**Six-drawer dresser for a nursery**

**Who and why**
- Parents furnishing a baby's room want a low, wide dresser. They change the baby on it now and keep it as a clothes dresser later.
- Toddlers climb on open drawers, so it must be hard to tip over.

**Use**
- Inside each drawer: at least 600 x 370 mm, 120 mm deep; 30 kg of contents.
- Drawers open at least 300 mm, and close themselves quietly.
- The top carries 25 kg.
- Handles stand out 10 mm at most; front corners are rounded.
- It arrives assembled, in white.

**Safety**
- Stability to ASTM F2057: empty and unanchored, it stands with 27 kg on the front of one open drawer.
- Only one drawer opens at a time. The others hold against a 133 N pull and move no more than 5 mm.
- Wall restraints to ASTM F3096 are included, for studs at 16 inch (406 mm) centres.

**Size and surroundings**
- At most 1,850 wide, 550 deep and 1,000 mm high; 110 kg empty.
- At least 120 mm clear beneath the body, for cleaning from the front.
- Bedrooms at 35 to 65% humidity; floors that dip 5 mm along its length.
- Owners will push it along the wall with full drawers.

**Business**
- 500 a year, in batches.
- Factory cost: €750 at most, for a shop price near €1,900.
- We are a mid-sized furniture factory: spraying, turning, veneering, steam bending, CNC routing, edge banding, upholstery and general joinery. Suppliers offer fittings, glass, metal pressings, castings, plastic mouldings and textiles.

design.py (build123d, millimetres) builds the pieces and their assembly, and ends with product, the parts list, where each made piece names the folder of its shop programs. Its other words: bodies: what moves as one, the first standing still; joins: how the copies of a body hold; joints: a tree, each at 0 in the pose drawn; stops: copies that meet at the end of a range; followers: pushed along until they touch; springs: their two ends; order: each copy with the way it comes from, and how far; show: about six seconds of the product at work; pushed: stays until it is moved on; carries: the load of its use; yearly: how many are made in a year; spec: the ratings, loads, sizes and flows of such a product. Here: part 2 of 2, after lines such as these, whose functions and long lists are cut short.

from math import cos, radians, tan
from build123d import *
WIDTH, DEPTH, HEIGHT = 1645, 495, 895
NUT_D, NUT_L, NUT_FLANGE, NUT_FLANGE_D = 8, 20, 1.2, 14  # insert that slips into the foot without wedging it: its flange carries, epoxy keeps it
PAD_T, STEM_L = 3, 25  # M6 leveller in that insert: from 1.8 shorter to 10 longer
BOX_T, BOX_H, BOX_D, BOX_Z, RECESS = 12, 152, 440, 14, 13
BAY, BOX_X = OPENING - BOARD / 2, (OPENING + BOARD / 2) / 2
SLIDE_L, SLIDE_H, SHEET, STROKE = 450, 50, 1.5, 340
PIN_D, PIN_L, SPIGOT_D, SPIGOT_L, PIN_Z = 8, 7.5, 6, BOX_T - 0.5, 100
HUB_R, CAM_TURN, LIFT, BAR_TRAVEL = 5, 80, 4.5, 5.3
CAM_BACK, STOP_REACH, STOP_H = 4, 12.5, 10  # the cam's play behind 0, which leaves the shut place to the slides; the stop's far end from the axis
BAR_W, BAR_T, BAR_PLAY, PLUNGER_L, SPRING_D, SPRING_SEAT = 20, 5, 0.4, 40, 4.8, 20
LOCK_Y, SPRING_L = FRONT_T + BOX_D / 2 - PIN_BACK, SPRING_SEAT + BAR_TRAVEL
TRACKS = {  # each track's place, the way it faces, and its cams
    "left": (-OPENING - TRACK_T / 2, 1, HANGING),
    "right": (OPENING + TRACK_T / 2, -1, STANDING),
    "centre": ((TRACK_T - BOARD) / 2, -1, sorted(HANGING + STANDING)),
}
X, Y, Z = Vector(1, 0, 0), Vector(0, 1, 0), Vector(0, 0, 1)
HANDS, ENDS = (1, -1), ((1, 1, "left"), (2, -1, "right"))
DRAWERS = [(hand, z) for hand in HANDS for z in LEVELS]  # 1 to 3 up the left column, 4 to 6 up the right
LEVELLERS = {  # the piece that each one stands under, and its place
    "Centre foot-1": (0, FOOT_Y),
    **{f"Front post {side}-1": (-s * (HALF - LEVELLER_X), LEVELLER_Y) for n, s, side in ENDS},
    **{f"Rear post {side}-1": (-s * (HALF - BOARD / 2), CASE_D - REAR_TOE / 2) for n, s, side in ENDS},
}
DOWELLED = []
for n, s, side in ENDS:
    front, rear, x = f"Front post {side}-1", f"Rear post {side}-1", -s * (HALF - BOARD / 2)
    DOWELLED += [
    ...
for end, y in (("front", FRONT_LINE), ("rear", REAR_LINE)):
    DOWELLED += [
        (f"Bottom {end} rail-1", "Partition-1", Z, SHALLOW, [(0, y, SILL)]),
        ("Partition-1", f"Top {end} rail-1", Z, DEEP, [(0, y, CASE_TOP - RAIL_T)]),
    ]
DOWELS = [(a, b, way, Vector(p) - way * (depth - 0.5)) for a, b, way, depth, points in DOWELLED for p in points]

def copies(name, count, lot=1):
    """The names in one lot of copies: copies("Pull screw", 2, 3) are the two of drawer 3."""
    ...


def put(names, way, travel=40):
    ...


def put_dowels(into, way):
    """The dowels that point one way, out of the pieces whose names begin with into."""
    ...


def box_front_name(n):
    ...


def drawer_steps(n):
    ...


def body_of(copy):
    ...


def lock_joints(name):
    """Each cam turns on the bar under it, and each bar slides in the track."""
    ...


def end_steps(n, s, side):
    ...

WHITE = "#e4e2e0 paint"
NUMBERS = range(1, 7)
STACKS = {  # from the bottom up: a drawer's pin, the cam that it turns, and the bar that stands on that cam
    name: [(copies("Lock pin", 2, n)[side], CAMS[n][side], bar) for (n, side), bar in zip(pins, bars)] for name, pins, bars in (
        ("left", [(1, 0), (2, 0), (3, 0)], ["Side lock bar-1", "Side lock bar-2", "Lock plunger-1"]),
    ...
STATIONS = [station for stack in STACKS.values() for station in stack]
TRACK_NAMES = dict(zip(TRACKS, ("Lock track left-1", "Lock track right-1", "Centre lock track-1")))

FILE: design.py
pieces = {
    "Dowel": {"bought": "fluted beech dowel 8 x 35", "material": "beech", "finish": "beech"},
    "Leveller": {"bought": "levelling glide M6 x 25, pad 18", "material": "steel", "finish": "white plastic",
                 "threads": [{"male": True, "d": 6, "pitch": 1, "from": [0, 0, PAD_T], "to": [0, 0, PAD_T + STEM_L]}]},
    "Leveller nut": {"bought": "knurled glue-in threaded insert M6 x 20, for a hole of 8, flange 14", "material": "steel", "finish": "zinc steel",
                     "threads": [{"male": False, "d": 6, "pitch": 1, "from": [0, 0, -NUT_FLANGE], "to": [0, 0, NUT_L]}]},
    "Wall strap": {"bought": "anti-tip wall strap to ASTM F3096, webbing 25 x 716, with ladder buckle", "material": "fabric", "finish": "white fabric"},  # polyester, with eyelets
    "Washer": {"bought": "ISO7089 M5"},
    "Case screw": {"bought": "TAPPING 4.2x35"},
    "Wall screw": {"bought": "TAPPING 4.8x50"},
    "Back screw": {"bought": "WOOD 3x20"},
    "Cleat screw": {"bought": "WOOD 4x40"},
    "Front screw": {"bought": "washer-head drawer front screw 4 x 25, head 13", "material": "steel", "finish": "zinc steel",
                    "threads": [{"male": True, "d": 4, "pitch": -1.8, "from": [0, 0, 0], "to": [0, 0, -25]}]},
    "Pull screw": {"bought": "washer-head handle screw M4 x 25, head 13", "material": "steel", "finish": "zinc steel",
                   "threads": [{"male": True, "d": 4, "pitch": 0.7, "from": [0, 0, 0], "to": [0, 0, -25]}]},
    "Slide screw": {"bought": "TAPPING 3.9x16"},
    "Slide bolt": {"bought": "ISO7045 M4x25"},
    "Slide nut": {"bought": "ISO4032 M4"},
    "Track screw": {"bought": "TAPPING 3.5x9.5"},
    "Clip screw": {"bought": "TAPPING 3.5x13"},
    "Pin screw": {"bought": "washer-head screw M4 x 12, head 16, precoated with thread-locking adhesive to DIN 267-27", "material": "steel", "finish": "zinc steel",
                  "threads": [{"male": True, "d": 4, "pitch": 0.7, "from": [0, 0, 0], "to": [0, 0, -12]}]},
    "Lock pin": {"bought": "flanged drawer pin of the interlock set, 8 x 7.5, flange 16, tapped M4", "material": "steel", "finish": "zinc steel",
                 "threads": [{"male": False, "d": 4, "pitch": 0.7, "from": [0, 0, -SPIGOT_L], "to": [0, 0, 3]}]},
}
for material, finish, names in (
    ("aluminium 6063-T6", "aluminium", ["Lock track left", "Lock track right", "Centre lock track", "Side lock bar", "Centre lock bar", "Lock spacer", "Lock plunger"]),
    ("PA6-GF30", "black plastic", ["Lock cam left", "Lock cam right", "Centre lock cam"]),
    ("spring steel", "zinc steel", ["Lock spring"]),
):
    pieces |= {name: {"bought": "latching anti-tip interlock set to ASTM F2057, 2 x 3 drawers at 231", "material": material, "finish": finish} for name in names}
for n, s, side in ENDS:
    slide = {"bought": f"soft-close undermount drawer slide 450, full extension with a stop at {STROKE}, 70 kg a pair, {side}", "material": "steel", "finish": "zinc steel"}
    pieces[f"Slide rail {side}"] = {**slide, "grams": 700}  # with the middle member
    pieces[f"Slide runner {side}"] = {**slide, "grams": 400}
    pieces[f"Clip {side}"] = {"bought": f"locking clip for undermount slides, with height wheel, {side}", "material": "PA6", "finish": "orange plastic"}
for material, finish, names in (
    ("ash", WHITE, ["Top", "Front post left", "Front post right", "Rear post left", "Rear post right", "Bottom front rail", "Bottom rear rail",
                    "Top front rail", "Top rear rail", "Centre foot", "Drawer front"]),
    ("plywood", WHITE, ["Side", "Partition", "Back", "Base panel"]),
    ("ash", "ash", ["Slide bearer", "Foot cleat", "Box side", "Box front left", "Box front right", "Box back"]),
    ("plywood", "plywood", ["Centre bearer", "Dust cover", "Box bottom"]),
    ("zinc", "brass", ["Pull"]),
):
    pieces |= {name: {"folder": name.lower().replace(" ", "_"), "material": material, "finish": finish} for name in names}

product = {
    "name": "Six-drawer double dresser",
    "yearly": 500,
    "pieces": pieces,
    "bodies": {
        "case": ["Top-1"],
        **{f"drawer {n}": [name for step in drawer_steps(n) for name in step["put"]] + [f"Slide runner left-{n}", f"Slide runner right-{n}"] for n in NUMBERS},
        **{body_of(copy): [copy] for pin, *moving in STATIONS for copy in moving},
    },
    "joins": [
        *[[a, b, "glue"] for a, b, *rest in DOWELLED],
        *[[f"Dowel-{n}", piece, "glue"] for n, d in enumerate(DOWELS, 1) for piece in d[:2]],
        *[[piece, f"Bottom {end} rail-1", "glue"] for piece in ("Centre bearer-1", *copies("Dust cover", 2)) for end in ("front", "rear")],
        *[[piece, "Centre bearer-1", "glue"] for piece in ("Centre foot-1", "Partition-1", *copies("Dust cover", 2))],
        ["Centre foot-1", "Foot cleat-1", "glue"], *[[f"Leveller nut-{n}", foot, "glue"] for n, foot in enumerate(LEVELLERS, 1)],
        ["Base panel-1", "Bottom rear rail-1", "glue"],
        *[["Back-1", f"Rear post {side}-1", "glue"] for n, s, side in ENDS],
        *[[side, end, "glue"] for n in NUMBERS for side in copies("Box side", 2, n) for end in (box_front_name(n), f"Box back-{n}")],
        *[[f"Pin screw-{n}", f"Lock pin-{n}", "glue"] for n in range(1, 13)],  # thread lock
        *[[f"Clip {side}-{n}", f"Slide runner {side}-{n}", "snap"] for n in NUMBERS for side in ("left", "right")],
    ],
    "joints": [
        # The stops of a drawer, and the closer that keeps it shut, are inside its slides.
        *[{"name": f"drawer {n}", "type": "slide", "on": "case", "moves": f"drawer {n}", "at": [-hand * BOX_X, SLIDE_L / 2, z + BOX_Z],
           "axis": [0, -1, 0], "range": [0, STROKE]} for n, (hand, z) in enumerate(DRAWERS, 1)],
        *[joint for name in TRACKS for joint in lock_joints(name)],
    ],
    "stops": [
        *[{"joint": body_of(stack[-1][2]), "at": BAR_TRAVEL, "between": [stack[-1][2], TRACK_NAMES[name]]} for name, stack in STACKS.items()],
        *[{"joint": body_of(cam), "at": -CAM_BACK, "between": [cam, TRACK_NAMES[name]]} for name, stack in STACKS.items() for pin, cam, bar in stack],
        *[{"joint": body_of(cam), "at": CAM_TURN, "between": [cam, stack[i - 1][2] if i else TRACK_NAMES[name]]}
          for name, stack in STACKS.items() for i, (pin, cam, bar) in enumerate(stack)],
    ],
    "followers": [follower for pin, cam, bar in STATIONS for follower in (
        {"joint": body_of(cam), "between": [cam, pin], "pushed": True}, {"joint": body_of(bar), "between": [bar, cam], "toward": -1})],
    "springs": [{"copy": f"Lock spring-{n}", "from": [f"lock plunger {n}", [x, LOCK_Y, cams[-1] + HUB_R + PLUNGER_L - SPRING_SEAT]],
                 "to": ["case", [x, LOCK_Y, cams[-1] + HUB_R + PLUNGER_L + BAR_TRAVEL]]} for n, (x, s, cams) in enumerate(TRACKS.values(), 1)],
    "order": [
        *[{"group": f"{side} end", "steps": end_steps(n, s, side)} for n, s, side in ENDS],
        {"put": ["Centre bearer-1"]}, put("Dust cover-1", -X), put("Dust cover-2", X), put("Bottom front rail-1", -Y), put("Bottom rear rail-1", Y),
        put_dowels("Bottom", Z), put("Partition-1", Z), put_dowels("Partition", Z), put(["Top front rail-1", "Top rear rail-1"], Z), put("Base panel-1", -Z),
        put("Back-1", Y), put(copies("Back screw", 8), Y),
        *[step for n, s, side in ENDS for step in (put_dowels(("Bottom", "Top", "Base"), -s * X), put(f"@{side} end", -s * X, 120))],
        put("Foot cleat-1", -Z), put(copies("Cleat screw", 4), -Z), put("Centre foot-1", -Z, 60),
        put(copies("Leveller nut", 5), -Z), put(copies("Leveller", 5), -Z),
        *[step for n, (name, (x, s, cams)) in enumerate(TRACKS.items(), 1) for step in (
            put([TRACK_NAMES[name], f"Lock spring-{n}", *[copy for pin, *moving in STACKS[name] for copy in moving]], s * X),
            put(copies("Track screw", 3, n), s * X))],
        *[put([f"Slide rail {side}-{k}", f"Slide runner {side}-{k}"], s * X) for n, s, side in ENDS for k in NUMBERS],
        *[put(copies("Slide screw", 9, n), s * X) for n, s, side in ENDS], put(copies("Slide bolt", 9), -X), put(copies("Slide nut", 9), X),
        put("Top-1", Z), put(copies("Washer", 8), -Z), put(copies("Case screw", 8), -Z),
        put(copies("Wall strap", 2), Y), put(copies("Washer", 4, 3), Y), put(copies("Case screw", 2, 5) + copies("Wall screw", 2), Y),
        # A drawer's two cams are turned to their latch by hand; the box is pushed in until the clips catch, and its pins turn them back.
        *[step for n in NUMBERS for step in ({"group": f"box {n}", "steps": drawer_steps(n)}, put(f"@box {n}", -Y, SLIDE_L + 40))],
    ],
    "show": [{"move": {f"drawer {n}": to}, "seconds": 1.1} for n in (3, 5, 1) for to in (STROKE, 0)],
    "carries": [{"on": copies("Box bottom", 6), "newtons": 6 * 334}, {"on": ["Top-1"], "newtons": 300}],
    "spec": {"size": [WIDTH, DEPTH, HEIGHT], "loads": [{"on": "Pull-3", "newtons": 133, "way": [0, -1, 0]}, {"on": "Drawer front-3", "newtons": 267, "way": [0, 0, -1]}]},  # 30 lb pull, 60 lb child
}
